Hand-over from the visit to a specialist maker of pipeline welding equipment. They sell through dealers to site crews and want an orbital TIG welding crawler. It travels round a fixed pipe and carries the torch and its own filler wire over the girth joint. Volume is about 200 a year.

**The line**
- Pipe is 355.6 mm outside, 8 mm wall, mostly coated. Nothing may roll on the coating.
- On bare pipe of that size, crews want to set the crawler straight on the steel.
- It goes all the way round, overhead included, with 300 mm clear around the pipe.

**Handling**
- No single lift over 15 kg. One person puts it on and takes it off, without power.
- Lifting handle: 250 N. Safety-line point: 300 N.

**Welding**
- Travel 0 to 650 mm/min over the surface it runs on.
- It takes their 200 A machine torch, 32 mm barrel. Allow 2 kg at the torch.
- On coated line the electrode must reach the root and draw back at least 40 mm from the pipe, at 15 mm/s.
- Across the joint: 35 mm under power at 45 mm/s, and another 35 mm set by hand.
- Torch lean set by hand: 40° each way across the joint, 20° each way along it.
- Filler wire 0.8 to 1.2 mm from ISO 544 100 mm spools (45 mm wide, 16.5 mm bore), at 1,800 mm/min.

**Supply and safety**
- Their control box stands on the ground and gives 24 V, 3 A. Crews tug the trailing leads with about 30 N.
- If power fails, crawler and torch stay where they are.
- A stop button on the crawler kills drives and arc.
- Powered torch movements may press a finger with 140 N at most.

**Site and service**
- Outdoors: rain, dust, grinding grit and spatter.
- Dealers repair with hand tools, so motors and leads must come off one at a time.

## Design

### What the pipe asks for

I allow 140 N for the crawler and the leads it drags. The worst place for the drive is the pipe's flank, where all of that pulls backwards. Even with the weight 100 mm above the running surface, the treads need 140 × 278/178 = 219 N on bare pipe, where it is most. On 63 mm wheels that is 219 × 0.0315 = 6.9 N m at the axles. Overhead, the crawler must also hang on while the torch slide pushes against the pipe.

### Holding on, coated or bare

| Option | On this pipe | Result |
|---|---|---|
| Guide band with hooked rollers | 1.1 m of band round every joint | Bare pipe needs fitting out too |
| Chain and sprung rollers | Chain and rollers run on the coating | Breaks the first rule |
| Magnetic wheels, plus a steel sleeve on coated line | Straight onto bare steel | Chosen; the sleeve is heavy |

The sleeve is 426 mm outside, 8 mm thick and 310 mm long. It weighs 26.4 kg, so it parts into two halves of 13.2 kg, bolted together inside. Two ratchet straps come with it: slung over the upper half, they draw up the lower one, hold its 130 N while it is bolted, and come off before the crawler goes on. Eight M12 screws run out onto the pipe with 1 kN each. At a friction of 0.15 they hold 8 × 1,000 × 0.15 × 0.178 = 213 N m. The drive's peak is 14 N m at the axles, or 95 N m about the pipe.

Each wheel is a neodymium ring between two mild steel discs on a non-magnetic axle. I estimate 270 N of pull per wheel, 1,080 N in all, still to be tested. At a friction of 0.4 that grips with 432 N, against the 219 N needed.

The same pull has to be broken by hand. A jack screw 67 mm behind the middle tips the carriage about the wheel edges on the torch side. The magnets need (540 × 73 + 540 × 16)/111.5 = 431 N; with the carriage's weight it comes to 460 to 480 N, easy for an M10 screw and a hex key.

### Travel that locks itself

A geared motor on each axle would need brakes that hold 6.9 N m between them. I use one motor and two single-start worm sets of 40:1 instead. Their lead angle is 3.6°, so they lock while friction stays above about 0.06.

At 10 N m and 20°/s, with the worms 45% efficient, the shaft needs 10/40/0.45 = 0.56 N m at 133 rpm, or 8 W. The motor gives 20 W through a 20:1 gearhead. It lies lengthwise under a cowl and drives down through a 9 mm belt. Each worm wheel carries 5 N m, so its worm thrusts 5/0.02 = 250 N into its own 608 bearing.

### Order of the torch slides

The chain is body, hand-set reach bar, lift, weave, torch. With weave before lift, every swing would also carry the lift's motor and housing. With weave last, only the slider, the torch with its holder and the wire arm swing.

The pipe lies 35 mm below the sleeve's surface. A 60 mm lift takes the electrode from 10 mm below the pipe's surface to 49 mm above it. Weave travels 42 mm and the bar 40 mm. With the bar 4 mm out, the weave is centred on a joint 40 mm from the sleeve's rim, and at the inner end of the stroke the cup still passes the rim by 5 mm.

### A push that cannot lift the wheels

At its set current the lift motor gives 0.17 N m. Through a 2 mm screw at 90% efficiency that is 2π × 0.9 × 0.17/0.002 = 480 N, enough to prise the crawler off. So each slide has a slip coupling: the lift's is set to 0.025 N m and slips at 71 N, the weave's to 0.04 N m and slips at 113 N.

| Axis | Needed | Available |
|---|---|---|
| Travel | 6.9 N m | 10 N m rated |
| Lift | 29 N for 3 kg moving | 60 N, slips at 71 N |
| Weave | a few newtons to reverse 2 kg | 100 N, slips at 113 N |
| Wire | 3 to 6 N spool drag, plus conduit friction | 0.4 N m / 12.5 mm = 32 N |

Overhead, 54 N of the lift's push reaches the tip. I estimate that it takes 130 N to prise the wheels off with bar and weave right out, and 106 N with the torch leaned out as well. Both are to be tested. At the weave's setting 96 N would reach the tip, which is too thin for 12 kg overhead.

### Wire, kept off the chassis

A stepper turns a 25 mm grooved roll directly; 23 rpm gives 1,800 mm/min. The filler wire may be live, so the feeder stands on a laminate block and the nozzle sits in a laminate holder. A laminate sleeve insulates the torch from its clamp.

### Materials and processes at 200 a year

No piece repays a mould or die, so shapes suit standard cutters and flat blanks.

| Pieces | Material | Process |
|---|---|---|
| Housing, lid, plates, gear cases, slides, torch holder, links | 6061-T6 | Milled; powder coated or anodised |
| Motor cowl | 6061-T6 | Turned, then milled |
| Cable posts, stop post, grip, knob | 6061-T6 | Turned |
| Weave lid, lift cover, wheel guards, back guard, retainers | 5052-H32 | Laser-cut flat |
| Heat shield, tether lug | Stainless 304 | Laser-cut flat |
| Axles, collars, spindle | Stainless 303 | Turned; axles ground |
| Pole discs | S235, nickel plated | Turned, keyway broached |
| Worm shafts | 42CrMo4 | Turned, ground |
| Feed roll | 16MnCr5 | Turned, hardened, ground |
| Jack block; wire guides | Brass C360 | Milled; turned |
| Insulators | Phenolic laminate; silicone-glass laminate for the nozzle holder, which is still phenolic in the model | Milled or turned |
| Feeder block; brake washer | Acetal | Milled; turned |
| Springs; wire nozzle | Stainless 304; 420 | Coiled; sawn from tube, hardened |
| Belt guard, junction box | PA12 | Printed |
| Sleeve halves | S235 | Rolled, edges ground, fittings welded in |

Bought: motors, worm sets, bearings, seals, magnets, belt, rails, ball screws, couplings, switches, plugs and torch.

### Leads

One 24 V lead comes to the back of the body. Lift, weave and feed each have their own plug, and no plug fits another's socket. The weave's home switch shares the weave motor's plug, as the trailing end has no room for another socket, but a 3-pin M8 plug partway along its own lead parts the two. Both trailing leads are clipped to posts. The torch lead has 400 mm free between torch and clip; the slides at their ends need about 320 mm.

### Assembly and repair

Each gearbox is built, greased and sealed on the bench with its axle and wheels. The two are joined by the shaft coupling, then side plates, housing and end plates go on. Board, motor and belt follow, then the lid, torch head and feeder.

For a new belt, the lid comes off, the guard drops out from below and the coupling slides back; the belt passes between the two shafts. The lid's six screws all lie clear of the reach guide, but one is under the reach bar until the bar is run out.

### Check against the brief

| Target | Verdict |
|---|---|
| Nothing rolls on coating | Met; but eight screw heads press on it and may mark it: to be tested |
| Bare pipe | Met: the side plates clear the steel by 31.5 − 28 = 3.5 mm; the electrode then draws back only 13 mm |
| 300 mm clear room | Met: about 265 mm, at the torch hose |
| 15 kg per lift | Met by estimate in weight: crawler 12 kg, sleeve half 13.2 kg; missed in taking the crawler off, as below |
| One person, no power | Missed: about 120 N of pull remains after jacking, so the crawler's 118 N comes off at 238 N, against 147 N for 15 kg; two more jack screws must raise the torch side. Where they stand is to be worked out, as the weave's motor comes down in the way of one, and the pull then left is to be tested. The lower sleeve half hangs in its straps while it is bolted |
| Handle 250 N | Met: at the grip's end, 250 × 86/11.5 = 1.9 kN on its M8 bolt, which even in soft stainless bears 36.6 × 210 = 7.7 kN |
| Safety line 300 N | Met: 300/12 mm² = 25 MPa in the lug, which yields at 205, and 300/8.8 mm² = 34 MPa in its M4 screw, which shears at over 120 |
| 650 mm/min | Met: 660 on the sleeve, which is 550 at the joint |
| 32 mm torch, 2 kg | Met: the torch sleeve is bored 32 mm; 2 kg and the weave slide take 29 N of the lift's 60 N, and 20 × 0.1 = 2 N m of the 4,000 × 0.15 × 0.005 = 3 N m that a lean joint holds with its M6 screw at 4 kN |
| Root and 40 mm draw-back | Met: 49 mm; for the root the electrode must stand out more than 8 mm, as the 17 mm cup is wider than the groove |
| Lift 15 mm/s, weave 45 mm/s | To be tested; the weave screw turns at 1,350 rpm |
| 35 mm powered, 35 mm by hand | Met: 42 and 40 mm |
| Lean 40° and 20° | The joints give 45° and 25°; but with its tip swung more than about 14° away from the body, or about 13° toward the grip, the electrode reaches the pipe only if the torch is slid down in its clamp: to be tested. At 40° away from the body the cup, 14 mm in radius, strikes a rim 40 mm from the joint (40 cos 40° − 35 sin 40° = 8 mm), so the sleeve must stand farther back; how far is to be worked out |
| Wire and spool | Spool, speed and wire up to 1.0 mm met: 16.2 mm spindle, 23 rpm. Missed for 1.2 mm wire: it needs a groove 1.2 × cos 20° = 1.13 mm wide and the roll's is 0.98 mm, so a second roll must be drawn; the push through the conduit is to be tested |
| 24 V, 3 A | 2.8 A by budget, which leaves 0.2 A for the travel motor's brake; to be tested |
| Leads 30 N | Posts and screws met: 30 × 24/7.5 = 96 N on an M5 screw that bears 3 kN; the clips' hold on the leads is to be tested |
| Stays put without power | Missed: the worms hold by friction, with a thin margin (about 0.07 at 45% efficiency, against 0.06), so the travel motor also needs a power-off brake on its gearhead's shaft, over 6.9/40 = 0.17 N m, which takes current; the reach guide leaves no room behind the motor, so the brake must sit beyond the pulley and come off for a new belt; the longer shaft, the brake's mount and a longer cowl are to be worked out. The slides hold by their motors' detent: to be tested |
| Stop button | Met: it cuts the drives and the arc relay |
| 140 N on a finger | Missed: lowering a full 2 kg gives 71 + 29 = 100 N, where the weave's setting would give 142 N; but the travel drive has no such limit and can push the torch along with over 400 N at its peak. Sensing edges ahead of and behind the torch with its wire arm must stop the travel drive short of 140 N; how they are carried is to be worked out, and they are to be tested in the arc's heat |
| Rain, grit, spatter | To be tested; the lift's front is open and relies on wipers, so bellows, not in the model yet, are to be worked out |
| Repair by unit | Met: the weave's motor and home switch share one socket, but the plug in the switch's lead lets either come off alone |

The model that follows has neither the jack screws for the torch side, nor the travel motor's brake, nor the sensing edges; all three hold up its release. Nor does it show the sleeve's straps, the plug in the switch's lead, the roll for 1.2 mm wire, the lift's bellows, the treads' scrapers or the guards for bare pipe, whose outlines are still to be drawn.

Other trade-offs: the sleeve is an extra 26 kg to carry on coated line. Magnetic treads collect grit; what grip that costs stays open, and scrapers for them are to be worked out. The nip under the wheels would take a finger, so wheel guards close both ends, and the heat shield and a back guard close the long sides, to within 4 to 6 mm of the sleeve. Bare pipe curves more sharply and would leave 5 mm more under the ends, so a second set, cut for it, comes in the box; 13 screws change it, and the spool comes off to reach one of them. The slides have no encoders, so each is homed again after a slip.

design.py (build123d, millimetres) builds the pieces and their assembly, and ends with product, the parts list, where each made piece names the folder of its shop programs. Its other words: bodies: what moves as one, the first standing still; joins: how the copies of a body hold; joints: a tree, each at 0 in the pose drawn; stops: copies that meet at the end of a range; couples: gears, screws, belts and cables; followers: pushed along until they touch; springs: their two ends; cables: drawn only; order: each copy with the way it comes from, and how far; show: about six seconds of the product at work; stands: false if it is held, hung or bolted down; mounted: what a wall, door or bench holds; planet: wheels on a carrier; yearly: how many are made in a year; spec: the ratings, loads, sizes and flows of such a product; drives: what moves each axis; tools: tool points with their payload; unit: two parts of one bought reducer or screw. Part 1 of 4:

FILE: design.py
"""Magnetic orbital TIG welding carriage, standing on a running sleeve at a pipeline joint.

X is tangent to the pipe and points to the grip, Y runs along the pipe away from the torch, Z is radial.
Chassis sizes count from the crown of the sleeve under the middle of the body.
"""

from functools import cache
from math import acos, atan, cos, degrees, hypot, pi, radians, sin, sqrt, tan

from build123d import *


# Metric screws
PITCH = {3: 0.5, 4: 0.7, 5: 0.8, 6: 1, 8: 1.25, 10: 1.5, 12: 1.75}
CLEARANCE = {3: 3.4, 4: 4.5, 5: 5.5, 6: 6.6, 8: 9}
CAP_HEAD = {3: 5.5, 4: 7, 5: 8.5, 6: 10, 8: 13, 10: 16}  # ISO 4762
COUNTERBORE = {3: 6, 4: 7.5, 5: 9.5, 6: 11, 8: 14}
SUNK_HEAD = 2.24  # ISO 10642, times the thread's size
HEX_KEY = {3: 2.5, 4: 3, 5: 4, 6: 5, 8: 6, 10: 8}
LEAD_IN, PRESS = 0.5, 0.02  # chamfer of a seat; undersize of a bore that holds a dowel
PIN_SLOT, PIN_LEAD_IN = (4.5, 3.04), 0.3  # of two 3 mm dowels one locates in a hole, and the other clocks in a slot that points at it

# The pipe and the sleeve that the carriage runs on
SLEEVE_D, SLEEVE_WALL, SLEEVE_Y = 426, 8, (-132, 178)
PIPE_D, PIPE_WALL, PIPE_Y, SEAM_Y = 355.6, 8, (-300, 400), -172
CROWN, PIPE_AXIS = SLEEVE_D, SLEEVE_D / 2
SPLIT_ANGLE, SPLIT_GAP = 72, 0.5  # the sleeve's seam, from the crown; it parts there into two halves that are bolted inside
SLEEVE_BORE_R = SLEEVE_D / 2 - SLEEVE_WALL
SLEEVE_BREAK = 0.5  # chamfer on rims and seam, where the halves are carried
SPLICE_INSET, SPLICE_R, SPLICE_L, SPLICE_SCREW = 16, 185, 26, (195, -14)
PACKER, PACKER_H, PACKER_INSET, PACKER_ANGLES = 25, 14, 55, (45, 135)
PACKER_R = sqrt(SLEEVE_BORE_R**2 - (PACKER / 2) ** 2) - PACKER_H
PACKER_SCREW = (12, 16, 18, 7.5)
# Each head is run out onto the pipe with 1 kN (2.5 N m) and takes up 3 mm either way: at a friction of 0.15 the eight hold 210 N m and 1.2 kN

# Housing and lid
BODY_X, BODY_Y, BODY_CORNER = 107, 56, 3  # half length, half width
DECK, FLOOR, RIM, TOP = 64, 68, 94, 100
WALL, ROOM_CORNER, LEDGE = 11, 8.5, 4
ROOM_X, ROOM_Y = BODY_X - WALL, BODY_Y - WALL
WALL_X, WALL_Y = BODY_X - WALL / 2, BODY_Y - WALL / 2
LID_SCREWS = [(x, s * WALL_Y) for x in (-50, WALL_X) for s in (-1, 1)] + [(-WALL_X, y) for y in (8, WALL_Y)]  # none lies under the guide
SIDE_SCREWS, SIDE_DOWELS, END_SCREWS = (-68, -22, 68), (-54, 54), (-40, 40)
CHASSIS_SCREWS = [(x, s * WALL_Y) for x in SIDE_SCREWS for s in (-1, 1)] + [(s * WALL_X, y) for y in END_SCREWS for s in (-1, 1)]
CHASSIS_DOWELS = [(x, s * WALL_Y) for x in SIDE_DOWELS for s in (-1, 1)]
CHASSIS_SINK, DOWEL_DEPTH, DOWEL_SLOT = 8, 7, 6  # the leading dowel of each side plate stands in a slot
PORT_Z = 80
MAIN_PORT, FEED_PORT = (38, PORT_Z), (7, PORT_Z)  # in the back wall
LIFT_PORT, WEAVE_PORT, STOP_AT = (-29, PORT_Z), (-3.5, PORT_Z), (27, PORT_Z)  # in the trailing end
CONNECTORS = {"Main": (16, 6), "Lift": (12, 7), "Weave": (16, 8), "Feed": (12, 4)}  # GX shell and pins: each plug fits its own socket only
SOCKET_SCREWS = {16: [(-12.5, 0), (12.5, 0)], 12: [(0, -10.5), (0, 10.5)]}  # flanges of the GX16 and GX12 sockets
SOCKET_FLANGE, SOCKET_DEPTH, SOCKET_PLAY = 2, 12, 0.5  # sockets are wired on the bench; their board plugs pass the holes end on
STOP_POST_D, STOP_POST_L, STOP_POST_BORE, STOP_FOOT = 22, 36, 11, 10  # the post carries the button 24 beyond plugs, clip and spool
STOP_THREAD, STOP_DEPTH, STOP_HEAD_D = (16, 1, 11), 32, 30
LAMP_AT = (6, 83)
GRIP_AT, GRIP_D, GRIP_L, GRIP_SINK, GRIP_FLANGE_D, GRIP_FLANGE_T = (-31, 75), 24, 86, 8, 30, 2
BOARD_AT, BOARD_SIZE, BOARD_T, BOARD_Z, BOARD_INSET = (-52, 0), (82, 82), 1.6, 72, 4.5
BOARD_HOLES = [(sx * (BOARD_SIZE[0] / 2 - BOARD_INSET), sy * (BOARD_SIZE[1] / 2 - BOARD_INSET)) for sx in (-1, 1) for sy in (-1, 1)]
BOARD_SCREWS = [(BOARD_AT[0] + x, BOARD_AT[1] + y) for x, y in BOARD_HOLES]
BOARD_PLUGS = {"lift": (-32, -22), "weave": (-32, 0.5), "travel": (-18, -37), "stop": (38, 19), "supply": (38, 5), "feed": (38, -12), "lamp": (38, -24)}
MATED_PLUG = 9.8  # height of an upright JST XH with its plug in; these three stand clear of the travel motor, where a finger reaches them
COWL_X, COWL_BAND_X, COWL_R, COWL_END_R, COWL_SHOULDER = 66, 36, 26, 24, 8
COWL_ROOM_X, COWL_ROOM_R, COWL_ROOM_FILLET = 58, 21, 6
COWL_SCREWS = [(sx * 62, sy * 12) for sx in (-1, 1) for sy in (-1, 1)]
POST_D, POST_L = 16, 16
TORCH_LEAD_D, UMBILICAL_D, CLIP_WALL, CLIP_TAB = 12, 8, 2, (12, 1.2)  # DIN 3016 clips
PLUG_OUTLET = {16: POST_L + CLIP_WALL + UMBILICAL_D / 2, 12: 18}  # angled plugs keep 8 or more from the filler wire, wherever it leaves the spool
PLUG_SPOUT, CLIP_LEAN = 20, 38  # the torch lead's clip leans toward its service loop
END_POST, BACK_POST = (-32, 55), (MAIN_PORT[0] - (UMBILICAL_D + CLIP_TAB[0]) / 2 - CLIP_WALL, 42)

# Wheels and travel drive
WHEEL_D, WHEEL_W, AXLE_X = 63, 32, 70
AXLE_Z = sqrt(((SLEEVE_D + WHEEL_D) / 2) ** 2 - AXLE_X**2) - SLEEVE_D / 2
AXLES = [(AXLE_X, AXLE_Z), (-AXLE_X, AXLE_Z)]
AXLE_D, SLIP = 20, 0.04
AXLE_BEARING, WORM_BEARING, WORM_SUPPORT, SCREW_BEARING, IDLER = (15, 28, 7), (8, 22, 7), (8, 16, 5), (5, 16, 5), (4, 13, 5)  # 6902, 608, 688, 625, 624, all with rubber seals
AXLE_SHIM, WORM_SHIM, SHIM = (20, 28), (16, 22), 0.5  # behind the outer rings, picked to leave 0.05 of end play
JOURNAL_D = AXLE_BEARING[0] + 0.01  # m5
KEY_W, KEY_L, KEYSEAT, KEYWAY = 6, 84, 6.5, 12.8  # DIN 6885 key for a 20 mm shaft
DISC_T, SPIGOT_L, TREAD_GROOVES, TREAD_GROOVE = 8, 2, (2, 5), (1, 0.6)  # knurled lands: at a friction of 0.4, 1,080 N of pull grips with 430 N against 140 N of carriage and leads
MAGNET_D, MAGNET_BORE, MAGNET_W = 58, 30, WHEEL_W - 2 * DISC_T  # like poles face each other across the gear case
MODULE, TEETH, WORM_D, PRESSURE_ANGLE, BACKLASH = 1, 40, 16, 20, 0.1  # stock set, ground worm and throated wheel: 5 N m gives 230 MPa on the flanks, and CuSn12 bears 425
CENTRES = (TEETH * MODULE + WORM_D) / 2
LEAD = pi * MODULE  # 3.6 degrees, so the worms lock
GEAR_D, GEAR_W, GEAR_HUB_D, GEAR_HUB_L = (TEETH + 3) * MODULE, 10, 30, 25
WHEEL_Y = (GEAR_HUB_L + WHEEL_W) / 2
STACK_Y = GEAR_HUB_L / 2 + WHEEL_W
PLATE_T = 10
PLATE_Y, END_X = BODY_Y - PLATE_T, BODY_X - PLATE_T
WORM_Z = AXLE_Z + CENTRES
WORM_L, WORM_HUB_D, WORM_HUB_L, WORM_PIN_D = 22, 12, 12, 3
WORM_PIN_AT = WORM_L / 2 + 4
THRUST_X, SUPPORT_X = AXLE_X + WORM_L / 2 + WORM_HUB_L, 52  # each worm lies between two bearings 42 apart, which leaves 0.005 of bow; its own 608 takes its 250 N of thrust
THRUST_END = THRUST_X + WORM_BEARING[2]
SHAFT_D, SHAFT_SLIP, SHAFT_FLAT, SHAFT_THREAD, SHAFT_WASHER = 8, 0.02, 0.5, 7, (4.3, 12, 1)
SHAFT_X = (5, THRUST_END - 0.2)  # with the coupling slid back, a new belt passes between the two shafts
SHAFT_COUPLING = (19, 25)
CIRCLIP = (23, 1, 1.1)  # DIN 472 for a 22 bore: groove's diameter, ring, groove's width
PULLEY_TEETH, BELT_PITCH, BELT_L, BELT_W, BELT_T = 16, 3, 159, 9, 1.2  # HTD 3M
PULLEY_D, PULLEY_FLANGE_D, PULLEY_X, PULLEY_L, PULLEY_SCREW_AT = 14.5, 18, 37, 18, 15
PULLEY_END = PULLEY_X + 12  # the lower pulley has its hub toward the middle; the motor's has no flanges, so the belt slips on
MOTOR_Z = WORM_Z + (BELT_L - PULLEY_TEETH * BELT_PITCH) / 2
MOTOR_X, MOTOR_D, MOTOR_L, MOTOR_PILOT, MOTOR_PCD, MOTOR_SHAFT_L = 30, 36, 86, 22, 28, 26
MOTOR_SCREWS = [(MOTOR_PCD / 2 * cos(radians(a)), MOTOR_PCD / 2 * sin(radians(a))) for a in (45, 135, 225, 315)]
MOUNT_T, MOUNT_R, MOUNT_FOOT, MOUNT_ADJUST = 5, 19, (12, 58, 9, 15), 1
MOUNT_SCREWS = [(18, 76), (52, 76)]
CASE_T, CASE_W, CASE_R, CASE_BELLY = 11.5, 17, 25, 34  # half widths between the wheels and over them
CASE_X, CASE_HOOD = (AXLE_X - CASE_R, 104), (50, 20)  # the pulley stands in a hood, so the belt guard drops straight out between the cases
CASE_PASSAGE, CASE_EXIT, WHEEL_ROOM_R = 19, 13, WHEEL_D / 2 + 1
CASE_SCREWS = [(x, s * 13) for x in (57, 88) for s in (-1, 1)]
SEAL = (GEAR_HUB_D, 45, 4)  # the wheel goes in through a seal's seat
BELT_WINDOW = (PULLEY_X - 1, CASE_HOOD[0], CASE_HOOD[1] / 2)
TROUGH_X, TROUGH_Z, TROUGH_WALL, TROUGH_BULGE, TROUGH_FLANGE = CASE_X[0] - 0.3, 36.5, 1.7, (34, 13), (21, 3)
TROUGH_SCREWS = [(x, y) for x in (-20, 20) for y in (-17, 17)]

# Jack that breaks the magnets' hold
# 460 N (1.3 N m on the hex key) tips the carriage 8 degrees onto the edges of its wheels on the torch side, which leaves about 120 N of pull
JACK_AT, JACK_D, JACK_L, JACK_TRAVEL = (-18, 67), 10, 70, 20
JACK_BLOCK, JACK_Z, JACK_SINK = (36, 19), (34, 54), 4
JACK_SCREWS = [(JACK_AT[0] + x, sum(JACK_Z) / 2) for x in (-11.5, 11.5)]

# Side and end plates
LOBE_R, ARCH_Z, ARCH_X, SKIRT_Z = 28, 30, 26, 21
END_Z, TONGUE_Z, END_PLAY = 39, 32, 0.4  # play on each side of an end plate, and round the gear case's nose
GUARD_SCREWS, LUG_SCREW = [(-39, 44), (-21, 44)], (21, 44)
END_HOLES = [(s * y, z) for y, z in GUARD_SCREWS for s in (1, -1)]
SHIELD_X, SHIELD_T = 105, 1
SHIELD_SCREWS = [(x, 57.5) for x in (-92, -8, 92)]
GUARD_Y, GUARD_Z, GUARD_T = (-47, -2), (15, 59), 2
GUARD_SKIRT = (57, -24, 41)  # half width, foot and top; it stays under the cable post and the feed motor
GUARD_GAP, GUARD_FOOT = 4, -21.5  # heat shield and back guard follow the sleeve's curve; a second set of guards is cut for bare pipe
BACK_GUARD_TOP, BACK_GUARD_NOTCH = 41, (40, 33)  # the notch clears jack block and cable post
BACK_GUARD_SCREWS = [(s * x, 28) for x in (50, 90) for s in (-1, 1)]
LUG_W, LUG_DROP, LUG_T = 14, 22, 2

# Reach bar and its guide
BAR, BAR_PLAY, BAR_L, BAR_Z, REACH = 22, 0.2, 142, 117.5, 40  # the bar fills its guide at full reach
BAR_SCREWS = [(x, z) for x in (-5, 5) for z in (-5, 5)]
GUIDE_Y, GUIDE_W, GUIDE_L, GUIDE_CAP_T = -42, 40, 52, 6
GUIDE_FLOOR = BAR_Z - BAR / 2 - TOP
GUIDE_SCREWS = [(x, y) for x in (-5.5, 5.5) for y in (4, 19)]
GUIDE_CAP_SCREWS = [(x, y) for x in (-15.5, 15.5) for y in (-18, 18)]
REACH_GROOVE, REACH_PIN, REACH_TRACK = 2, (4, 8, 3), (5, 3.5)  # the pin in the guide's floor stands 3 up into a track under the bar
GIB_SCREWS = [(y, GUIDE_FLOOR + BAR / 2) for y in (-12, 12)]  # they take up the bar's side play

# Both slides: 8 x 2 ball screw with an SFK0802 nut
SCREW_D, SCREW_LEAD, JOURNAL = 8, 2, 5
NUT_D, NUT_L, NUT_FLANGE = 14, 12, (27, 18, 4)
NUT_SCREWS = [(10.5 * cos(radians(a)), 10.5 * sin(radians(a))) for a in (60, 120, 240, 300)]
RETAINER_T, RETAINER_SCREWS = 2, [(0, -11.5), (0, 11.5)]
COUPLING_D, COUPLING_L, SCREW_GRIP, BUFFER = 20, 22, 8.5, 3
SLIP_TORQUE, SCREW_EFFICIENCY = (0.025, 0.04), 0.9  # N m, for lift and weave; each screw is driven through a slip coupling, set on the bench against a force gauge on its slide
SLIP_FORCE = [round(2000 * pi * SCREW_EFFICIENCY * torque / SCREW_LEAD) for torque in SLIP_TORQUE]  # 71 and 113 N, whatever the driver's current
SWITCH_L, SWITCH_GAP = 25, 1
STEPPER_PILOT, STEPPER_SHAFT = 22, 5

# Lift, from the foot of its screw
LIFT_AT = (-93, -138, 18)
LIFT_BACK, LIFT_RAIL_X, LIFT_FRONT, LIFT_Y, LIFT_H, LIFT_WALL = -35, -27, 11, 25, 136, 8
LIFT_LEDGE = (-3, 110)
LIFT_PLATE = (-36, 27, -28, 23, 8)
LIFT_PLATE_SCREWS, LIFT_PLATE_DOWEL = [(-31, -18), (-31, 17)], (-31, 0)
LIFT_COVER_T, LIFT_COVER_X, LIFT_COVER_SCREWS = 3, 18, [(-15, 114), (-31, 78)]
LIFT_MOTOR = (42, 38, 31, 20)  # NEMA 17: size, length, screw square, shaft
RAIL_12 = dict(w=12, h=8, length=110, pitch=25, holes=4, seat=3.5, block=(27, 45.4, 13, 3), steel=32.4, screws=(20, 20), thread=3.5)  # MGN12H bears 36 N m of pitch; the slipping lift gives 10
LIFT_RAIL_Z, LIFT_BLOCK_Z = 63.5, 81
CARRIAGE_X, CARRIAGE_Y, CARRIAGE_Z = (LIFT_RAIL_X + RAIL_12["block"][2], 21), (-24, 16), (60, 96)
LIFT_RANGE = (LIFT_WALL + BUFFER - CARRIAGE_Z[0], LIFT_LEDGE[1] - BUFFER - CARRIAGE_Z[1])
LIFT_BUFFER, HOME_LEAD = (-7.5, -20.5), 4
LIFT_SWITCH = (-10, round(LIFT_BLOCK_Z + LIFT_RANGE[1] + RAIL_12["steel"] / 2) - HOME_LEAD)  # the block's steel body trips it 4 before the buffer, and then covers its face
LIFT_COUPLING_Z, WEAVE_Z = 115, 77.5
BOX_SCREWS_Y, BOX_DOWEL_DROP = (-19, 0), 10
JUNCTION = (21, -26, 16, 58, 91)  # depth, sides, bottom and top
JUNCTION_SCREWS, TERMINAL_AT = [(-16, 62), (8, 62)], (-12, 76)
JUNCTION_LEADS = {"motor": (-17, 4), "switch": (-5, 3), "line": (7, 5)}  # place and diameter
JUNCTION_WALL, GROMMET = 2.5, (5, 7, 9, 1.2)  # bore, waist, flange and lip; a tie on each lead inside takes its pull

# Weave slide, from the outer end of its screw
WEAVE_AT = (CARRIAGE_X[1] + 40, -88, WEAVE_Z)
BOX_X, BOX_L, BOX_Z, BOX_WALL, BOX_LID_T = (-40, 18), 131, (-19.5, 18.5), 5, 3
BOX_FLOOR = BOX_Z[0] + BOX_WALL
BOX_END_WALL, BOX_CORNER, BOX_STEP_X = 8, 4.5, -14
FLANGE_T, FLANGE_SCREWS, FLANGE_DOWELS = 6, [(-33, -13), (-33, 12)], [(-22, -13), (-22, 12)]  # the box's last 6 are the motor's flange
BOX_END = BOX_L - FLANGE_T
BOX_LID_SCREWS = [(-26, 16.5), (-26, BOX_L - 16.5)]
WEAVE, SLIDER_Y, SLIDER_L = 21, 64, 40
SLIDER_X, SLIDER_Z, SLIDER_PAD = (-34, -13, 11.5), 13, 7.5
RAIL_9 = dict(w=9, h=6.5, length=85, pitch=20, holes=4, seat=3, block=(20, 39.9, 10, 2), steel=29.9, screws=(15, 16), thread=3)  # MGN9H bears 18.6 N m each way; the weave, slipping, gives 11 and the lift 7
WEAVE_RAIL_X = -23.5
SLIDER_SEAT = BOX_FLOOR + RAIL_9["block"][2]
BAY_Y = (SLIDER_Y - SLIDER_L / 2 - WEAVE - BUFFER, SLIDER_Y + SLIDER_L / 2 + WEAVE + BUFFER)
WEAVE_BUFFER, WEAVE_SWITCH, SWITCH_WELL, SWITCH_WELL_D = (-19, -0.5), (-27.5, -0.5), 16, 12
WEAVE_MOTOR = (35, 34, 26, 17)  # NEMA 14
WEAVE_COUPLING_Y, WEAVE_SCREW_L = 106, 112.5
SHUTTER_X, SHUTTER_Z, SHUTTER_BOSS, SHUTTER_LAP = (18.5, 23.5), 12, (54, 76, 7), 2
SHUTTER_PAD = (14.5, 96)  # face and end of the lower step that takes the hanger's screw and pin
BOX_SLOT = (SHUTTER_BOSS[0] - WEAVE - 1, SHUTTER_BOSS[1] + WEAVE + 1, SHUTTER_BOSS[2] + 0.5)
BOX_GROOVE = (SHUTTER_PAD[0] - 0.3, SHUTTER_PAD[1] + WEAVE + 1)  # floor and end of the slot's blind part
SHUTTER_Y = (BOX_SLOT[0] - WEAVE - SHUTTER_LAP, BOX_SLOT[1] + WEAVE + SHUTTER_LAP)  # the slot stays shut over the whole stroke, and the plate stays 27 from the body
SHUTTER_SCREWS, SHUTTER_SINK, HANGER_Y = [(60, 0), (71, 0)], 6.5, 85

# Torch holder
HANGER_T, HANGER_W, HANGER_Z, HANGER_EAR, EAR_R = 6, 21, (-26, 19), 8, 11.5
TILT_AT, TILT, YAW = (25.5, -14.5), -3, 15  # pivot on the hanger; the angles as set
WORK_RANGE, TRAVEL_RANGE = 45, 25
PIVOT_HOLE, STOP_R, STOP_PIN, STOP_SLOT = {5: 5.3, 6: 6.4}, 7.5, 3, 3.2  # a pin in an arc slot ends each angle
KNUCKLE_R, KNUCKLE_FOOT = 10, 16
CLAMP_X, CLAMP_FRONT, CLAMP_BACK, CLAMP_Z, CLAMP_GAP = (-30, 40), -21, 23, 14, 1
CLAMP_BORE, CLAMP_SCREWS, CLAMP_SINK, SLEEVE_SLIT = 36, [(-22.5, 0), (22.5, 0)], 7, 3
TAIL_AT, TAIL_R, TAIL_T = (-14, 35), 9, 7
TORCH_D, TORCH_HEAD_D, TORCH_Z = 32, 34, (-15, 63, 92)
CUP_D, CUP_TIP_D, CUP_Z = 28, 17, (-67, -57, -19)
TUNGSTEN_D, TUNGSTEN_TIP, TORCH_TURN = 2.4, -75, 12
NECK_Y, NECK_Z, HOSE_R, HOSE_TOP, HOSE_BEND, HOSE_TAIL = 29, 78, 20, 143, 135, 22

# Wire arm: three links and the nozzle holder
LINK_W, LINK_T, LINK_Y = 20, 7, 9
ARM_ROOT, LINK_L, LINK_ANGLES, WIRE_ANGLE = (53.5, 0), (31, 31, 37), (23, -55, -100), 10
HOLDER_X, HOLDER_DROP, HOLDER_HALF = (-19, 13), 10.5, 6
NOZZLE_D, NOZZLE_WALL, NOZZLE_L, NOZZLE_NUT = 3, 0.8, 70, (11, 7, 11)  # nut: across, head, thread
NOZZLE_CONE = (2.6, 60)  # mouth and angle of the entry, which butts on the wire guide's nose
GUIDE_HEAD, GUIDE_THREAD, GUIDE_NOSE, GUIDE_BORE, CONDUIT_D, WIRE_D = (11, 10), 14, 6, 2, 5, 1
NOZZLE_IN = HOLDER_X[1] - HOLDER_X[0] - GUIDE_THREAD - GUIDE_NOSE
NOZZLE_SCREW_AT, CONDUIT_SCREW_AT = 3.5, 6  # set screws hold the nozzle and the conduit's ends

# Wire feeder, from the face of its motor
FEED_AT = (130, 80, 63)
FEED_MOTOR, FEED_MOTOR_RECESS = (42, 48, 31, 24), 32  # NEMA 17, with a round recess in its back
FEED_PLATE = (-70, 29, 23, 6)
FEED_PLATE_SCREWS = [(-60, -11), (-42, -11)]
INSULATOR_X, INSULATOR_Z, INSULATOR_SCREWS = (-68, -28), 21, [(-51, 13), (-36, 13)]
FEED_BLOCK = (-34, 29, -21, 20, 33)
FEED_BLOCK_SCREWS, FEED_DOWELS = [(-24, -6), (22, -6)], [(-24, -15), (24, -15)]  # the dowels keep the roll's bearing in line with the motor
ROLL_D, ROLL_Y, WIRE_Y, ROLL_NOTCH = 25, (8, 16, 23), 20, 15
ROLL_BEARING, ROLL_BEARING_Y = (8, 16, 5), 24  # a 688 in the block's back wall takes 87 N of the 110 N pinch, and leaves 23 N to the motor
ROLL_JOURNAL_D, ROLL_SHOULDER_D, ROLL_FLOAT, ROLL_WALL_Z = ROLL_BEARING[0] + 0.006, 10, 0.3, 12  # k5; the outer ring floats in its seat
ROLL_SCREW_AT, ROLL_GROOVE = 4, (40, 0.4, 0.8)  # V groove for 0.8 to 1.2 wire: angle, root and depth
WIRE_Z = ROLL_D / 2
IDLER_Z = (ROLL_D + IDLER[1]) / 2
ARM_PIVOT, ARM_Y, ARM_H, ARM_OPEN, ARM_HEEL = (-28, 28), (23, 33), 10, 45, 2
STUD_AT, STUD_Z, STUD_L, STUD_EYE, STUD_SWING = (21.5, 28), 4, 60, (8, 5), 45  # an eye bolt swings out of the arm's fork and keeps its setting
STUD_SEAT = STUD_AT[1] - STUD_EYE[1] / 2 - 0.1
STUD_PIN, STUD_PIN_L, STUD_PIN_THREAD = 4, 16, 7  # the eye swings on a shoulder screw, whose shoulder is sunk in the block
STUD_PIN_FLOOR = STUD_SEAT + STUD_EYE[1] + 0.2 - STUD_PIN_L
FORK_W, FORK_RAMP, SPRING_WASHER = 4.4, (26.5, 31), (4.3, 9, 0.8)
FORK_ROOT = STUD_AT[0] - FORK_W / 2
KNOB_D, KNOB_Z, KNOB_WELL, KNOB_THREAD = 19, (39, 75), (11, 15), 27  # the knob's thread ends before the spring is overstrained
ARM_TOP = ARM_PIVOT[1] + ARM_H / 2
SPRING_Z = ARM_TOP + SPRING_WASHER[2]
PRESSURE_SPRING = dict(wire=1.4, outer=9.5, active_coils=6, free_length=25, fitted_length=KNOB_Z[0] + KNOB_WELL[1] - SPRING_Z)

# Spool: D100 of ISO 544, 45 +0/-2 wide, bore 16.5 +1/-0
SPOOL_AT, SPOOL_D, SPOOL_W, SPOOL_BORE = (-84, 73), 100, 45, 16.5
SPINDLE_NECK = FEED_AT[1] + WIRE_Y - SPOOL_W / 2 - BODY_Y
SPINDLE_SEAT = 41  # the narrowest spool still stands 2 beyond it, so the brake washer always bears on the spool
SPINDLE_FOOT, SPINDLE_END, SPINDLE_STUD = 10.5, SPINDLE_NECK + SPINDLE_SEAT, 26
SPINDLE_FLATS = (19, 6, 16)  # across, from and to
BRAKE_T = 3
BRAKE_Z = SPINDLE_NECK + SPOOL_W + BRAKE_T
BRAKE_SPRING = dict(wire=1.2, outer=10, active_coils=3, free_length=12.5, fitted_length=9)  # 31 N, for 3 to 6 N of drag on the wire


# ---------------------------------------------------------------- features

FACING = {"+Z": (0, 0, 0), "-Z": (180, 0, 0), "+X": (0, 90, 0), "-X": (0, -90, 0), "+Y": (-90, 0, 0), "-Y": (90, 0, 0)}
UP, DOWN = (Align.CENTER, Align.CENTER, Align.MIN), (Align.CENTER, Align.CENTER, Align.MAX)


def on(face, level, points=((0, 0),)):
    """Places on the face that looks that way; each point gives the other two coordinates."""
    k = "XYZ".index(face[1])
    return [Location((*p[:k], level, *p[k:]), FACING[face]) for p in points]


def at(face, level, point=(0, 0)):
    return on(face, level, [point])[0]


def square(w, h=None, centre=(0, 0)):
    return [(centre[0] + sx * w / 2, centre[1] + sy * (h or w) / 2) for sx in (-1, 1) for sy in (-1, 1)]


def side(y):
    """Sketch plane with X and Z at that Y; a positive extrusion runs toward -Y."""
    return Plane.XZ.offset(-y)


def block(x0, x1, y0, y1, z0, z1, mode=Mode.ADD):
    with Locations((x0, y0, z0)):
        Box(x1 - x0, y1 - y0, z1 - z0, align=Align.MIN, mode=mode)


def panel(x0, x1, y0, y1, r=0, mode=Mode.ADD):
    with Locations(((x0 + x1) / 2, (y0 + y1) / 2)):
        RectangleRounded(x1 - x0, y1 - y0, r, mode=mode) if r else Rectangle(x1 - x0, y1 - y0, mode=mode)


def outline(*points, mode=Mode.ADD):
    area = sum(a[0] * b[1] - b[0] * a[1] for a, b in zip(points, points[1:] + points[:1]))
    Polygon(*(points if area > 0 else points[::-1]), align=None, mode=mode)


def corners(sketch, *points):
    return [sketch.vertices().sort_by_distance((*p, 0))[0] for p in points]


def turned(*profile, roots=(), mode=Mode.ADD):
    """Revolves a profile of (radius, z) about Z; its roots are rounded for the quench."""
    with BuildSketch(Plane.XZ, mode=Mode.PRIVATE) as section:
        outline(*profile)
        if roots:
            fillet(corners(section, *roots), 0.7)
    revolve(section.sketch, Axis.Z, mode=mode)


def boss(places, d, height):
    with Locations(*places):
        Cylinder(d / 2, height, align=UP)


def drill(places, d, depth):
    with Locations(*places):
        Cylinder(d / 2, depth, align=DOWN, mode=Mode.SUBTRACT)


def sink(places, d, small):
    with Locations(*places):
        Cone(small / 2, d / 2, (d - small) / 2, align=DOWN, mode=Mode.SUBTRACT)


def tap(places, size, depth):
    """A blind thread, with its core drilled three pitches deeper."""
    drill(places, size, depth)
    drill(places, size - PITCH[size], depth + 3 * PITCH[size])


def seat(places, d, depth, lead_in=LEAD_IN):
    drill(places, d, depth)
    sink(places, d + 2 * lead_in, d)


def pin_slot(place, depth, angle):
    """Slot for a dowel, with its lead-in; it lies at that angle on its face."""
    for wider, deep, taper in ((0, depth, 0), (2 * PIN_LEAD_IN, PIN_LEAD_IN, 45)):
        with BuildSketch(Plane(place), mode=Mode.PRIVATE) as slot:
            SlotOverall(PIN_SLOT[0] + wider, PIN_SLOT[1] + wider, rotation=angle)
        extrude(slot.sketch, -deep, taper=taper, mode=Mode.SUBTRACT)


def counterbore(places, size, depth, head):
    drill(places, CLEARANCE[size], depth)
    drill(places, COUNTERBORE[size], head)


def countersink(places, size, depth):
    drill(places, CLEARANCE[size], depth)
    sink(places, SUNK_HEAD * size, CLEARANCE[size])


def keyway(z0, z1):
    block(0, KEYWAY, -KEY_W / 2, KEY_W / 2, z0, z1, Mode.SUBTRACT)


def hex_socket(z, key, depth):
    with BuildSketch(Plane.XY.offset(z), mode=Mode.PRIVATE) as hexagon:
        RegularPolygon(key / 2, 6, major_radius=False)
    extrude(hexagon.sketch, -depth, mode=Mode.SUBTRACT)


def rail_holes(rail):
    return [(k - (rail["holes"] - 1) / 2) * rail["pitch"] for k in range(rail["holes"])]


def thrust_seat(face, level, wall):
    """Seat for a ball screw's 625 bearing, with the two threads of its retainer."""
    seat(on(face, level), SCREW_BEARING[1], SCREW_BEARING[2])
    drill(on(face, level), 13, wall)
    drill(on(face, level, RETAINER_SCREWS), 3, wall)


# ---------------------------------------------------------------- chassis


PORT_PLACES = [at("+Y", BODY_Y, MAIN_PORT), *[p * Rot(0, 0, 90) for p in on("-X", -BODY_X, [LIFT_PORT, WEAVE_PORT])], at("+Y", BODY_Y, FEED_PORT)]
PORTS = [(place, d) for place, (d, _) in zip(PORT_PLACES, CONNECTORS.values())]
PORT_SCREWS = [place * Pos(*p) for place, d in PORTS for p in SOCKET_SCREWS[d]]
DECK_SCREWS = [(s * x, s * y) for s in (1, -1) for x, y in CASE_SCREWS]


def make_housing():
    """Its underside is left bare: it is the one face from which axles and worms take their height. Lid, cowl and belt guard are bedded in non-setting sealant."""
    with BuildPart() as housing:
        with BuildSketch(Plane.XY.offset(DECK)):
            RectangleRounded(2 * BODY_X, 2 * BODY_Y, BODY_CORNER)
        extrude(amount=RIM - DECK)
        with BuildSketch(Plane.XY.offset(BOARD_Z)):
            RectangleRounded(2 * ROOM_X, 2 * ROOM_Y, ROOM_CORNER)
        extrude(amount=RIM - BOARD_Z, mode=Mode.SUBTRACT)
        with BuildSketch(Plane.XY.offset(FLOOR)):  # four ledges stay, to carry the board
            (x0, y0), (x1, y1) = BOARD_SCREWS[0], BOARD_SCREWS[-1]
            panel(-ROOM_X, ROOM_X, y0 + LEDGE, y1 - LEDGE, ROOM_CORNER)
            panel(x0 + LEDGE, x1 - LEDGE, -ROOM_Y, ROOM_Y, ROOM_CORNER)
            panel(x1 + LEDGE, ROOM_X, -ROOM_Y, ROOM_Y, ROOM_CORNER)
        extrude(amount=BOARD_Z - FLOOR, mode=Mode.SUBTRACT)
        with BuildSketch(Plane.XY.offset(DECK)):
            panel(BELT_WINDOW[0], BELT_WINDOW[1], -BELT_WINDOW[2], BELT_WINDOW[2], 4.5)
        extrude(amount=FLOOR - DECK, mode=Mode.SUBTRACT)
        drill(on("+Z", BOARD_Z, BOARD_SCREWS), 3, BOARD_Z - DECK)
        countersink(on("+Z", FLOOR, DECK_SCREWS), 4, FLOOR - DECK)
        drill(on("+Z", FLOOR, TROUGH_SCREWS), 3, FLOOR - DECK)
        counterbore(on("+Z", RIM, CHASSIS_SCREWS), 4, RIM - DECK, CHASSIS_SINK)
        tap(on("+Z", RIM, LID_SCREWS), 4, 8)
        seat(on("-Z", DECK, CHASSIS_DOWELS[:2]), 4, DOWEL_DEPTH, 0.3)
        with BuildSketch(Plane.XY.offset(DECK)):
            with Locations(*CHASSIS_DOWELS[2:]):
                SlotOverall(DOWEL_SLOT, 4.04)
        extrude(amount=DOWEL_DEPTH, mode=Mode.SUBTRACT)
        counterbore(on("-Y", -BODY_Y, MOUNT_SCREWS), 4, WALL, 4.5)
        for place, d in PORTS:
            drill([place], d + SOCKET_PLAY, WALL)
        tap(PORT_SCREWS, 3, 7)
        drill(on("-X", -BODY_X, [STOP_AT]), STOP_THREAD[0], WALL)  # M16 x 1
        drill(on("+X", BODY_X, [GRIP_AT, LAMP_AT]), 8, WALL)
        drill(on("+Y", BODY_Y, [SPOOL_AT]), 8, WALL)
        tap(on("+Y", BODY_Y, [(FEED_AT[0] + x, FEED_AT[2] + z) for x, z in INSULATOR_SCREWS]), 4, 7)
    return housing.part


def make_lid():
    with BuildPart() as lid:
        with BuildSketch():
            RectangleRounded(2 * BODY_X, 2 * BODY_Y, BODY_CORNER)
            RectangleRounded(2 * COWL_ROOM_X - 2, 2 * COWL_ROOM_R - 2, 6.5, mode=Mode.SUBTRACT)
        extrude(amount=RIM - TOP)
        countersink(on("+Z", 0, LID_SCREWS), 4, TOP - RIM)
        drill(on("+Z", 0, [(LIFT_AT[0] + x, GUIDE_Y + y) for x, y in GUIDE_SCREWS]), 4, TOP - RIM)
        countersink(on("-Z", RIM - TOP, COWL_SCREWS), 3, TOP - RIM)
    return lid.part


def motor_cowl_blank():
    half = [(COWL_R, COWL_BAND_X), (COWL_END_R, COWL_BAND_X + 3), (COWL_END_R, COWL_X), (0, COWL_X)]
    with BuildPart() as blank:
        with BuildSketch(Plane.XZ) as section:
            outline(*[(r, -z) for r, z in half[::-1]], *half)
            fillet(corners(section, (COWL_END_R, COWL_X), (COWL_END_R, -COWL_X)), COWL_SHOULDER)
        revolve(axis=Axis.Z)
    return blank.part


def make_motor_cowl():
    """About the travel motor's axis, which is its Z; its X points down to the lid."""
    with BuildPart() as cowl:
        add(motor_cowl_blank())
        split(bisect_by=Plane.YZ.offset(MOTOR_Z - TOP), keep=Keep.BOTTOM)
        with BuildSketch(Plane.YZ) as half:
            RectangleRounded(2 * COWL_ROOM_R, 2 * COWL_ROOM_X, COWL_ROOM_FILLET)
            panel(-COWL_R, 0, -COWL_X, COWL_X, mode=Mode.SUBTRACT)
        revolve(axis=Axis.Z, revolution_arc=180, mode=Mode.SUBTRACT)
        with BuildSketch(Plane.YZ):
            RectangleRounded(2 * COWL_ROOM_R, 2 * COWL_ROOM_X, COWL_ROOM_FILLET)
        extrude(amount=COWL_R, mode=Mode.SUBTRACT)
        tap(on("+X", MOTOR_Z - TOP, [(y, x) for x, y in COWL_SCREWS]), 3, 7)
    return cowl.part


def flank(x, z, turn):
    """Where a straight from (x, z) touches the leading lobe."""
    dx, dz = x - AXLE_X, z - AXLE_Z
    a = atan(dz / dx) + pi * (dx < 0) + turn * acos(LOBE_R / sqrt(dx * dx + dz * dz))
    return AXLE_X + LOBE_R * cos(a), AXLE_Z + LOBE_R * sin(a)


def lobed(half_length, skirt):
    """Outline of a side plate: a lobe round each axle and an arch over the pipe."""
    inner, outer = flank(ARCH_X, ARCH_Z, 1), flank(half_length, skirt, -1)
    with BuildSketch(mode=Mode.PRIVATE) as plate:
        with BuildLine():
            Polyline((0, ARCH_Z), (ARCH_X, ARCH_Z), inner)
            ThreePointArc(inner, (AXLE_X, AXLE_Z - LOBE_R), outer)
            Polyline(outer, (half_length, skirt), (half_length, DECK), (0, DECK))
            mirror(about=Plane.YZ)
        make_face()
        fillet(corners(plate, (ARCH_X, ARCH_Z), (-ARCH_X, ARCH_Z)), 12)
    return plate.sketch


def side_plate(s, skirt):
    """The plate on side s (-1 toward the torch), with its inner face on Y = 0."""
    inner = "-Y" if s > 0 else "+Y"
    with BuildPart() as plate:
        with BuildSketch(side(0)):
            add(lobed(BODY_X, skirt))
        extrude(amount=PLATE_T, dir=(0, s, 0))
        seat(on(inner, 0, AXLES), AXLE_BEARING[1], AXLE_BEARING[2] + SHIM)
        drill(on(inner, 0, AXLES), AXLE_SHIM[0], AXLE_BEARING[2] + 1)
        tap(on("+Z", DECK, [(x, s * (WALL_Y - PLATE_Y)) for x in SIDE_SCREWS]), 4, 10)
        seat(on("+Z", DECK, [(x, s * (WALL_Y - PLATE_Y)) for x in SIDE_DOWELS]), 4 - PRESS, DOWEL_DEPTH, 0.3)
        if s < 0:
            drill(on(inner, 0, SHIELD_SCREWS), 3, PLATE_T)
        else:
            countersink(on(inner, 0, [BACK_POST]), 5, PLATE_T)
            drill(on(inner, 0, JACK_SCREWS), 5, PLATE_T)
            drill(on(inner, 0, BACK_GUARD_SCREWS), 4, PLATE_T)
    return plate.part


def make_front_plate():
    return side_plate(-1, SKIRT_Z)


def make_back_plate():
    return side_plate(1, END_Z)


NOSE_ROOM = CASE_X[1] + END_PLAY - END_X


def make_end_plate():
    with BuildPart() as plate:
        with BuildSketch(Plane.YZ) as shape:
            panel(END_PLAY - PLATE_Y, PLATE_Y - END_PLAY, END_Z, DECK)
            panel(-CASE_T, CASE_T, TONGUE_Z, DECK)
            fillet([v for v in shape.vertices() if abs(v.X) < 2 * CASE_T], 3.2)
        extrude(amount=PLATE_T)
        block(0, NOSE_ROOM, -CASE_W - END_PLAY, CASE_W + END_PLAY, 0, DECK, Mode.SUBTRACT)
        drill(on("-X", 0, END_HOLES), 4, PLATE_T)
        countersink(on("-X", 0, [END_POST]), 5, PLATE_T)
        tap(on("+Z", DECK, [(WALL_X - END_X, y) for y in END_SCREWS]), 4, 10)
    return plate.part


def gear_case_blank():
    with BuildPart() as blank:
        with BuildSketch(side(0)) as shape:
            panel(*CASE_X, CASE_BELLY, DECK)
            panel(CASE_X[0], AXLE_X, AXLE_Z, DECK)
            with Locations(AXLES[0]):
                Circle(CASE_R)
            fillet(shape.vertices().sort_by_distance((AXLE_X + CASE_R, CASE_BELLY, 0))[0], 6.5)
        extrude(amount=CASE_W, both=True)
        with BuildSketch(Plane.YZ.offset(CASE_X[0])):
            with Locations((0, DECK)):
                SlotCenterToCenter(2 * (DECK - WORM_Z), CASE_HOOD[1], rotation=90)
        extrude(amount=CASE_HOOD[0] - CASE_X[0], mode=Mode.SUBTRACT)
        faces = on("+Y", CASE_W, AXLES[:1]) + on("-Y", -CASE_W, AXLES[:1])
        drill(faces, 2 * WHEEL_ROOM_R, CASE_W - CASE_T)
        seat([f * Pos(0, 0, CASE_T - CASE_W) for f in faces], SEAL[1], CASE_T)
        tap(on("+Z", DECK, CASE_SCREWS), 4, 7.5)
    return blank.part


def make_gear_case():
    """One closed piece for each worm set, packed for life with synthetic worm gear grease; two lip seals and two sealed bearings shut it."""
    nose, (groove, _, width) = CASE_X[1], CIRCLIP
    axis = lambda x: on("+X", x, [(0, WORM_Z)])
    with BuildPart() as case:
        add(gear_case_blank())
        seat(axis(nose), WORM_BEARING[1], nose - THRUST_X)
        drill(axis(THRUST_END + SHIM + width), groove, width)
        drill(axis(nose), CASE_PASSAGE, nose - SUPPORT_X - WORM_SUPPORT[2])
        seat(axis(SUPPORT_X + WORM_SUPPORT[2]), WORM_SUPPORT[1], WORM_SUPPORT[2], 0.3)
        drill(axis(nose), CASE_EXIT, nose - CASE_HOOD[0])
    return case.part


def make_belt_guard():
    """Shuts the dry bay between the gear cases, with belt and coupling, from below."""
    (bulge_x, bulge_y), (flange_y, flange_t) = TROUGH_BULGE, TROUGH_FLANGE
    with BuildPart() as guard:
        with BuildSketch(Plane.XY.offset(TROUGH_Z)):
            Rectangle(2 * TROUGH_X, 2 * CASE_T)
            RectangleRounded(2 * bulge_x, 2 * bulge_y, 1)
        extrude(amount=DECK - TROUGH_Z)
        with BuildSketch(Plane.XY.offset(DECK)):
            RectangleRounded(2 * bulge_x, 2 * flange_y, 3)
        extrude(amount=-flange_t)
        with BuildSketch(Plane.XY.offset(TROUGH_Z + TROUGH_WALL)):
            Rectangle(2 * TROUGH_X, 2 * (CASE_T - TROUGH_WALL))
            Rectangle(2 * (bulge_x - TROUGH_WALL), 2 * (bulge_y - TROUGH_WALL))
        extrude(amount=DECK - TROUGH_Z, mode=Mode.SUBTRACT)
        drill(on("+Z", DECK, TROUGH_SCREWS), CLEARANCE[3], flange_t)
    return guard.part


def make_jack_block():
    width, depth = JACK_BLOCK
    with BuildPart() as nut:
        with BuildSketch(side(0)):
            panel(JACK_AT[0] - width / 2, JACK_AT[0] + width / 2, *JACK_Z, 2)
        extrude(amount=-depth)
        counterbore(on("+Y", depth, JACK_SCREWS), 5, depth, JACK_SINK)
        drill(on("+Z", JACK_Z[1], [(JACK_AT[0], JACK_AT[1] - BODY_Y)]), JACK_D, JACK_Z[1] - JACK_Z[0])
    return nut.part


def make_stop_post():
    r, foot = STOP_POST_D / 2, STOP_THREAD[0] / 2
    with BuildPart() as post:
        turned((0, -STOP_FOOT), (foot - 0.7, -STOP_FOOT), (foot, 0.7 - STOP_FOOT), (foot, -2), (foot - 0.7, -2), (foot - 0.7, 0), (r - 0.5, 0), (r, 0.5),
               (r, STOP_POST_L - 0.5), (r - 0.5, STOP_POST_L), (0, STOP_POST_L))
        drill(on("+Z", STOP_POST_L), STOP_THREAD[0], STOP_THREAD[2] + 2)  # M16 x 1
        drill(on("+Z", STOP_POST_L), STOP_THREAD[0] - STOP_THREAD[1], STOP_DEPTH + 1)
        drill(on("+Z", STOP_POST_L), STOP_POST_BORE, STOP_POST_L + STOP_FOOT)
    return post.part


def make_motor_mount():
    x0, x1, depth, height = MOUNT_FOOT
    wall = WALL - BODY_Y
    with BuildPart() as mount:
        with BuildSketch(Plane.YZ.offset(MOTOR_X)) as web:
            panel(wall, MOUNT_R, FLOOR, FLOOR + height)
            panel(-MOUNT_R, MOUNT_R, FLOOR, MOTOR_Z)
            with Locations((0, MOTOR_Z)):
                Circle(MOUNT_R)
                SlotCenterToCenter(2 * MOUNT_ADJUST, MOTOR_PILOT, rotation=90, mode=Mode.SUBTRACT)
                with Locations(*MOTOR_SCREWS):  # the slots tension the belt
                    SlotCenterToCenter(2 * MOUNT_ADJUST, CLEARANCE[3], rotation=90, mode=Mode.SUBTRACT)
                for y, z in MOTOR_SCREWS[:2]:  # each opens into the pilot's slot at its full width
                    SlotCenterPoint((0, 0), (y, z - MOUNT_ADJUST), CLEARANCE[3], mode=Mode.SUBTRACT)
            fillet(corners(web, (-MOUNT_R, FLOOR + height)), 7)
        extrude(amount=MOUNT_T)
        block(x0, x1, wall, wall + depth, FLOOR, FLOOR + height)
        drill(on("-Y", wall, MOUNT_SCREWS), 4, depth)
    return mount.part


def apron(top):
    """Outline of a sheet that shuts a long side down to the sleeve."""
    panel(-SHIELD_X, SHIELD_X, GUARD_FOOT, top, 2)
    with Locations((0, -SLEEVE_D / 2)):
        Circle(SLEEVE_D / 2 + GUARD_GAP, mode=Mode.SUBTRACT)


def make_heat_shield():
    """It also keeps fingers from the wheels on the torch side."""
    with BuildPart() as shield:
        with BuildSketch():
            apron(DECK)
        extrude(amount=SHIELD_T)
        drill(on("+Z", SHIELD_T, SHIELD_SCREWS), CLEARANCE[3], SHIELD_T)
    return shield.part


def make_wheel_guard():
    with BuildPart() as guard:
        with BuildSketch():
            panel(*GUARD_Y, *GUARD_Z, 3)
            panel(-GUARD_SKIRT[0], GUARD_SKIRT[0], *GUARD_SKIRT[1:], 3)
            with Locations(LUG_SCREW):
                Circle(LUG_W / 2 - 0.5)
            with Locations((LUG_SCREW[0], LUG_SCREW[1] - LUG_DROP - 4.5)):  # the safety line passes behind the lug here
                SlotOverall(19, 6, rotation=90, mode=Mode.SUBTRACT)
        extrude(amount=GUARD_T)
        drill(on("+Z", GUARD_T, GUARD_SCREWS + [LUG_SCREW]), CLEARANCE[4], GUARD_T)
    return guard.part


def make_back_guard():
    half, top = BACK_GUARD_NOTCH
    with BuildPart() as guard:
        with BuildSketch():
            apron(BACK_GUARD_TOP)
            panel(-half, half, top, DECK, mode=Mode.SUBTRACT)
        extrude(amount=GUARD_T)
        drill(on("+Z", GUARD_T, BACK_GUARD_SCREWS), CLEARANCE[4], GUARD_T)
    return guard.part


def make_tether_lug():
    with BuildPart() as lug:
        with BuildSketch():
            with Locations((0, -LUG_DROP / 2)):
                SlotCenterToCenter(LUG_DROP, LUG_W, rotation=90)
        extrude(amount=LUG_T)
        drill(on("+Z", LUG_T), CLEARANCE[4], LUG_T)
        drill(on("+Z", LUG_T, [(0, -LUG_DROP)]), 8, LUG_T)
    return lug.part


def make_grip():
    r = GRIP_D / 2
    with BuildPart() as grip:
        turned((0, 0), (r - 0.5, 0), (r, 0.5), (r, GRIP_L - 1.5), (r - 1.5, GRIP_L), (0, GRIP_L))
        counterbore(on("+Z", GRIP_L), 8, GRIP_L, GRIP_SINK)
    return grip.part


def make_grip_flange():
    r = GRIP_FLANGE_D / 2
    with BuildPart() as flange:
        turned((0, 0), (r, 0), (r, GRIP_FLANGE_T - 0.5), (r - 0.5, GRIP_FLANGE_T), (0, GRIP_FLANGE_T))
        drill(on("+Z", GRIP_FLANGE_T), CLEARANCE[8], GRIP_FLANGE_T)
    return flange.part


def make_cable_post():
    r = POST_D / 2
    with BuildPart() as post:
        turned((0, 0), (r - 0.5, 0), (r, 0.5), (r, POST_L - 0.5), (r - 0.5, POST_L), (0, POST_L))
        drill(on("+Z", POST_L), 5, POST_L)
    return post.part


def make_board():
    with BuildPart() as board:
        with BuildSketch():
            RectangleRounded(*BOARD_SIZE, 4)
        extrude(amount=BOARD_T)
        drill(on("+Z", BOARD_T, BOARD_HOLES), 3.2, BOARD_T)
    return board.part


# ---------------------------------------------------------------- wheels and gearing


def make_axle():
    journal, r, end = JOURNAL_D / 2, (AXLE_D - SLIP) / 2, PLATE_Y + AXLE_BEARING[2]
    half = [(r, STACK_Y - 0.6), (r - 0.5, STACK_Y - 0.1), (journal, STACK_Y - 0.1), (journal, end - 0.5), (journal - 0.5, end), (0, end)]
    with BuildPart() as axle:
        turned(*[(x, -z) for x, z in half[::-1]], *half)
        with BuildSketch(Plane.YZ.offset(KEYSEAT)):
            SlotOverall(KEY_L, KEY_W, rotation=90)
        extrude(amount=KEY_W, mode=Mode.SUBTRACT)
    return axle.part


def make_axle_collar():
    length = PLATE_Y - STACK_Y
    with BuildPart() as collar:
        turned((0, 0), (13, 0), (13, 1), (9.3, 1), (9.3, length), (0, length))  # the nose bears on the inner ring only
        drill(on("+Z", length), AXLE_BEARING[0] + 0.1, length)
    return collar.part


def make_pole_disc():
    r, spigot, (width, depth) = WHEEL_D / 2, MAGNET_BORE / 2 - 0.05, TREAD_GROOVE
    tread = [p for z in TREAD_GROOVES for p in ((r, z), (r - depth, z), (r - depth, z + width), (r, z + width))]
    with BuildPart() as disc:
        turned((0, 0), (r - 0.5, 0), (r, 0.5), *tread, (r, DISC_T - 0.5), (r - 0.5, DISC_T), (spigot, DISC_T), (spigot, DISC_T + SPIGOT_L - 0.5), (spigot - 0.5, DISC_T + SPIGOT_L), (0, DISC_T + SPIGOT_L))
        seat(on("+Z", DISC_T + SPIGOT_L), AXLE_D, DISC_T + SPIGOT_L)
        sink(on("-Z", 0), AXLE_D + 2 * LEAD_IN, AXLE_D)
        keyway(0, DISC_T + SPIGOT_L)
    return disc.part

def make_worm_shaft():
    r, (start, end), flat = (SHAFT_D - SHAFT_SLIP) / 2, SHAFT_X, PULLEY_END - PULLEY_SCREW_AT
    with BuildPart() as shaft:
        turned((0, start), (r - 0.4, start), (r, start + 0.4), (r, end - 0.4), (r - 0.4, end), (0, end))
        tap(on("+Z", end), 4, SHAFT_THREAD)
        drill(on("+Y", r, [(0, AXLE_X + WORM_PIN_AT)]), WORM_PIN_D, SHAFT_D)
        block(-r, r, SHAFT_D / 2 - SHAFT_FLAT, r, flat - 4, flat + 4, Mode.SUBTRACT)
    return shaft.part


# ---------------------------------------------------------------- reach bar and lift


def make_guide():
    with BuildPart() as guide:
        with BuildSketch():
            RectangleRounded(GUIDE_W, GUIDE_L, 2)
        extrude(amount=GUIDE_FLOOR + BAR)
        block(-BAR / 2, BAR / 2, -GUIDE_L, GUIDE_L, GUIDE_FLOOR, GUIDE_FLOOR + BAR, Mode.SUBTRACT)
        countersink(on("+Z", GUIDE_FLOOR, GUIDE_SCREWS), 4, GUIDE_FLOOR)
        tap(on("+Z", GUIDE_FLOOR + BAR, GUIDE_CAP_SCREWS), 4, 8)
        drill(on("-X", -GUIDE_W / 2, GIB_SCREWS), 5, GUIDE_W / 2)
        seat(on("+Z", GUIDE_FLOOR), REACH_PIN[0] - PRESS, GUIDE_FLOOR, 0.3)
    return guide.part


def make_guide_cap():
    with BuildPart() as cap:
        with BuildSketch():
            RectangleRounded(GUIDE_W, GUIDE_L, 2)
        extrude(amount=GUIDE_CAP_T)
        counterbore(on("+Z", GUIDE_CAP_T, GUIDE_CAP_SCREWS), 4, GUIDE_CAP_T, 2.2)
        drill(on("+Z", GUIDE_CAP_T), 5, GUIDE_CAP_T)
    return cap.part


BAR_END = LIFT_Y - 2  # the bar's end lies in a groove of the lift housing


def make_reach_bar():
    half, middle = (BAR - BAR_PLAY) / 2, GUIDE_Y - LIFT_AT[1] - BAR_END + REACH / 2
    with BuildPart() as bar:
        with BuildSketch(Plane.XY.offset(-BAR / 2)) as plan:
            panel(-half, half, 0, BAR_L)
            chamfer(plan.vertices().group_by(Axis.Y)[-1], 1)
        extrude(amount=BAR - BAR_PLAY)
        with BuildSketch(Plane.XY.offset(BAR / 2 - REACH_GROOVE)):  # the knob's screw marks only this groove's floor
            with Locations((0, middle)):
                SlotOverall(REACH + 9, 7, rotation=90)
        extrude(amount=REACH_GROOVE, mode=Mode.SUBTRACT)
        with BuildSketch(Plane.XY.offset(-BAR / 2)):  # the track's ends stop on the pin, however far the knob is undone
            with Locations((0, middle)):
                SlotOverall(REACH + REACH_PIN[0], REACH_TRACK[0], rotation=90)
        extrude(amount=REACH_TRACK[1], mode=Mode.SUBTRACT)
        tap(on("-Y", 0, BAR_SCREWS), 4, 12)
    return bar.part


def make_lift_housing():
    inner, bar_z = LIFT_Y - LIFT_WALL, BAR_Z - LIFT_AT[2]
    with BuildPart() as housing:
        block(LIFT_BACK, LIFT_FRONT, -LIFT_Y, LIFT_Y, 0, LIFT_H)
        with BuildSketch(Plane.YZ.offset(LIFT_RAIL_X)):
            panel(-2 * LIFT_Y, inner, LIFT_WALL, 2 * LIFT_H, 4.5)
        extrude(amount=LIFT_FRONT - LIFT_RAIL_X, mode=Mode.SUBTRACT)
        block(LIFT_RAIL_X, LIFT_LEDGE[0], -LIFT_Y, -inner, LIFT_LEDGE[1], LIFT_H)
        block(LIFT_BACK, LIFT_FRONT, BAR_END, LIFT_Y, bar_z - BAR / 2, bar_z + BAR / 2, Mode.SUBTRACT)
        thrust_seat("-Z", 0, LIFT_WALL)
        drill(on("-X", LIFT_BACK, [(0, LIFT_RAIL_Z + z) for z in rail_holes(RAIL_12)] + JUNCTION_SCREWS + [TERMINAL_AT]), 3, LIFT_RAIL_X - LIFT_BACK)
        drill(on("-X", LIFT_BACK, [LIFT_SWITCH]), 5, LIFT_RAIL_X - LIFT_BACK)  # M5 x 0.5
        countersink(on("-Y", inner, [(x, bar_z + z) for x, z in BAR_SCREWS]), 4, LIFT_WALL)
        drill(on("-Y", -LIFT_Y, LIFT_COVER_SCREWS[:1]), 3, LIFT_WALL)
        tap(on("-Y", -LIFT_Y, LIFT_COVER_SCREWS[1:]), 3, 6)
        tap(on("+Z", LIFT_H, LIFT_PLATE_SCREWS), 4, 10)
        seat(on("+Z", LIFT_H, [LIFT_PLATE_DOWEL]), 4 - PRESS, 7, 0.3)
    return housing.part


def make_lift_plate():
    *plan, thick = LIFT_PLATE
    with BuildPart() as plate:
        with BuildSketch():
            panel(*plan, 2)
        extrude(amount=thick)
        seat(on("+Z", thick), STEPPER_PILOT, thick)
        counterbore(on("+Z", thick, LIFT_PLATE_SCREWS), 4, thick, 4.5)
        counterbore(on("-Z", 0, square(LIFT_MOTOR[2])), 3, thick, 3.5)
        seat(on("-Z", 0, [LIFT_PLATE_DOWEL]), 4, thick, 0.3)
    return plate.part


def make_lift_cover():
    with BuildPart() as cover:
        with BuildSketch():
            panel(LIFT_BACK, LIFT_COVER_X, 0, LIFT_H, 2)
        extrude(amount=LIFT_COVER_T)
        countersink(on("+Z", LIFT_COVER_T, LIFT_COVER_SCREWS), 3, LIFT_COVER_T)
    return cover.part


LIFT_BLOCK_SCREWS, LIFT_BLOCK_GRIP = square(*RAIL_12["screws"], centre=(0, LIFT_BLOCK_Z)), 27
CARRIAGE_DOWELS = [(y, WEAVE_Z - BOX_DOWEL_DROP) for y in BOX_SCREWS_Y]


def make_lift_carriage():
    depth, top = CARRIAGE_X[1] - CARRIAGE_X[0], CARRIAGE_Z[1]
    with BuildPart() as carriage:
        block(*CARRIAGE_X, *CARRIAGE_Y, *CARRIAGE_Z)
        seat(on("+Z", top), NUT_D, NUT_L + 1)
        drill(on("+Z", top), SCREW_D + 1, top - CARRIAGE_Z[0])
        tap(on("+Z", top, [(y, x) for x, y in NUT_SCREWS]), 3, 6)
        counterbore(on("+X", CARRIAGE_X[1], LIFT_BLOCK_SCREWS), 3, depth, depth - LIFT_BLOCK_GRIP)
        tap(on("+X", CARRIAGE_X[1], [(y, WEAVE_Z) for y in BOX_SCREWS_Y]), 4, 9)
        seat(on("+X", CARRIAGE_X[1], CARRIAGE_DOWELS), 3 - PRESS, 7, 0.3)
    return carriage.part


def make_retainer():
    with BuildPart() as retainer:
        with BuildSketch():
            Circle(15.5)
            Rectangle(21, 32, mode=Mode.INTERSECT)
            Circle(6.5, mode=Mode.SUBTRACT)
        extrude(amount=RETAINER_T)
        drill(on("+Z", RETAINER_T, RETAINER_SCREWS), CLEARANCE[3], RETAINER_T)
    return retainer.part
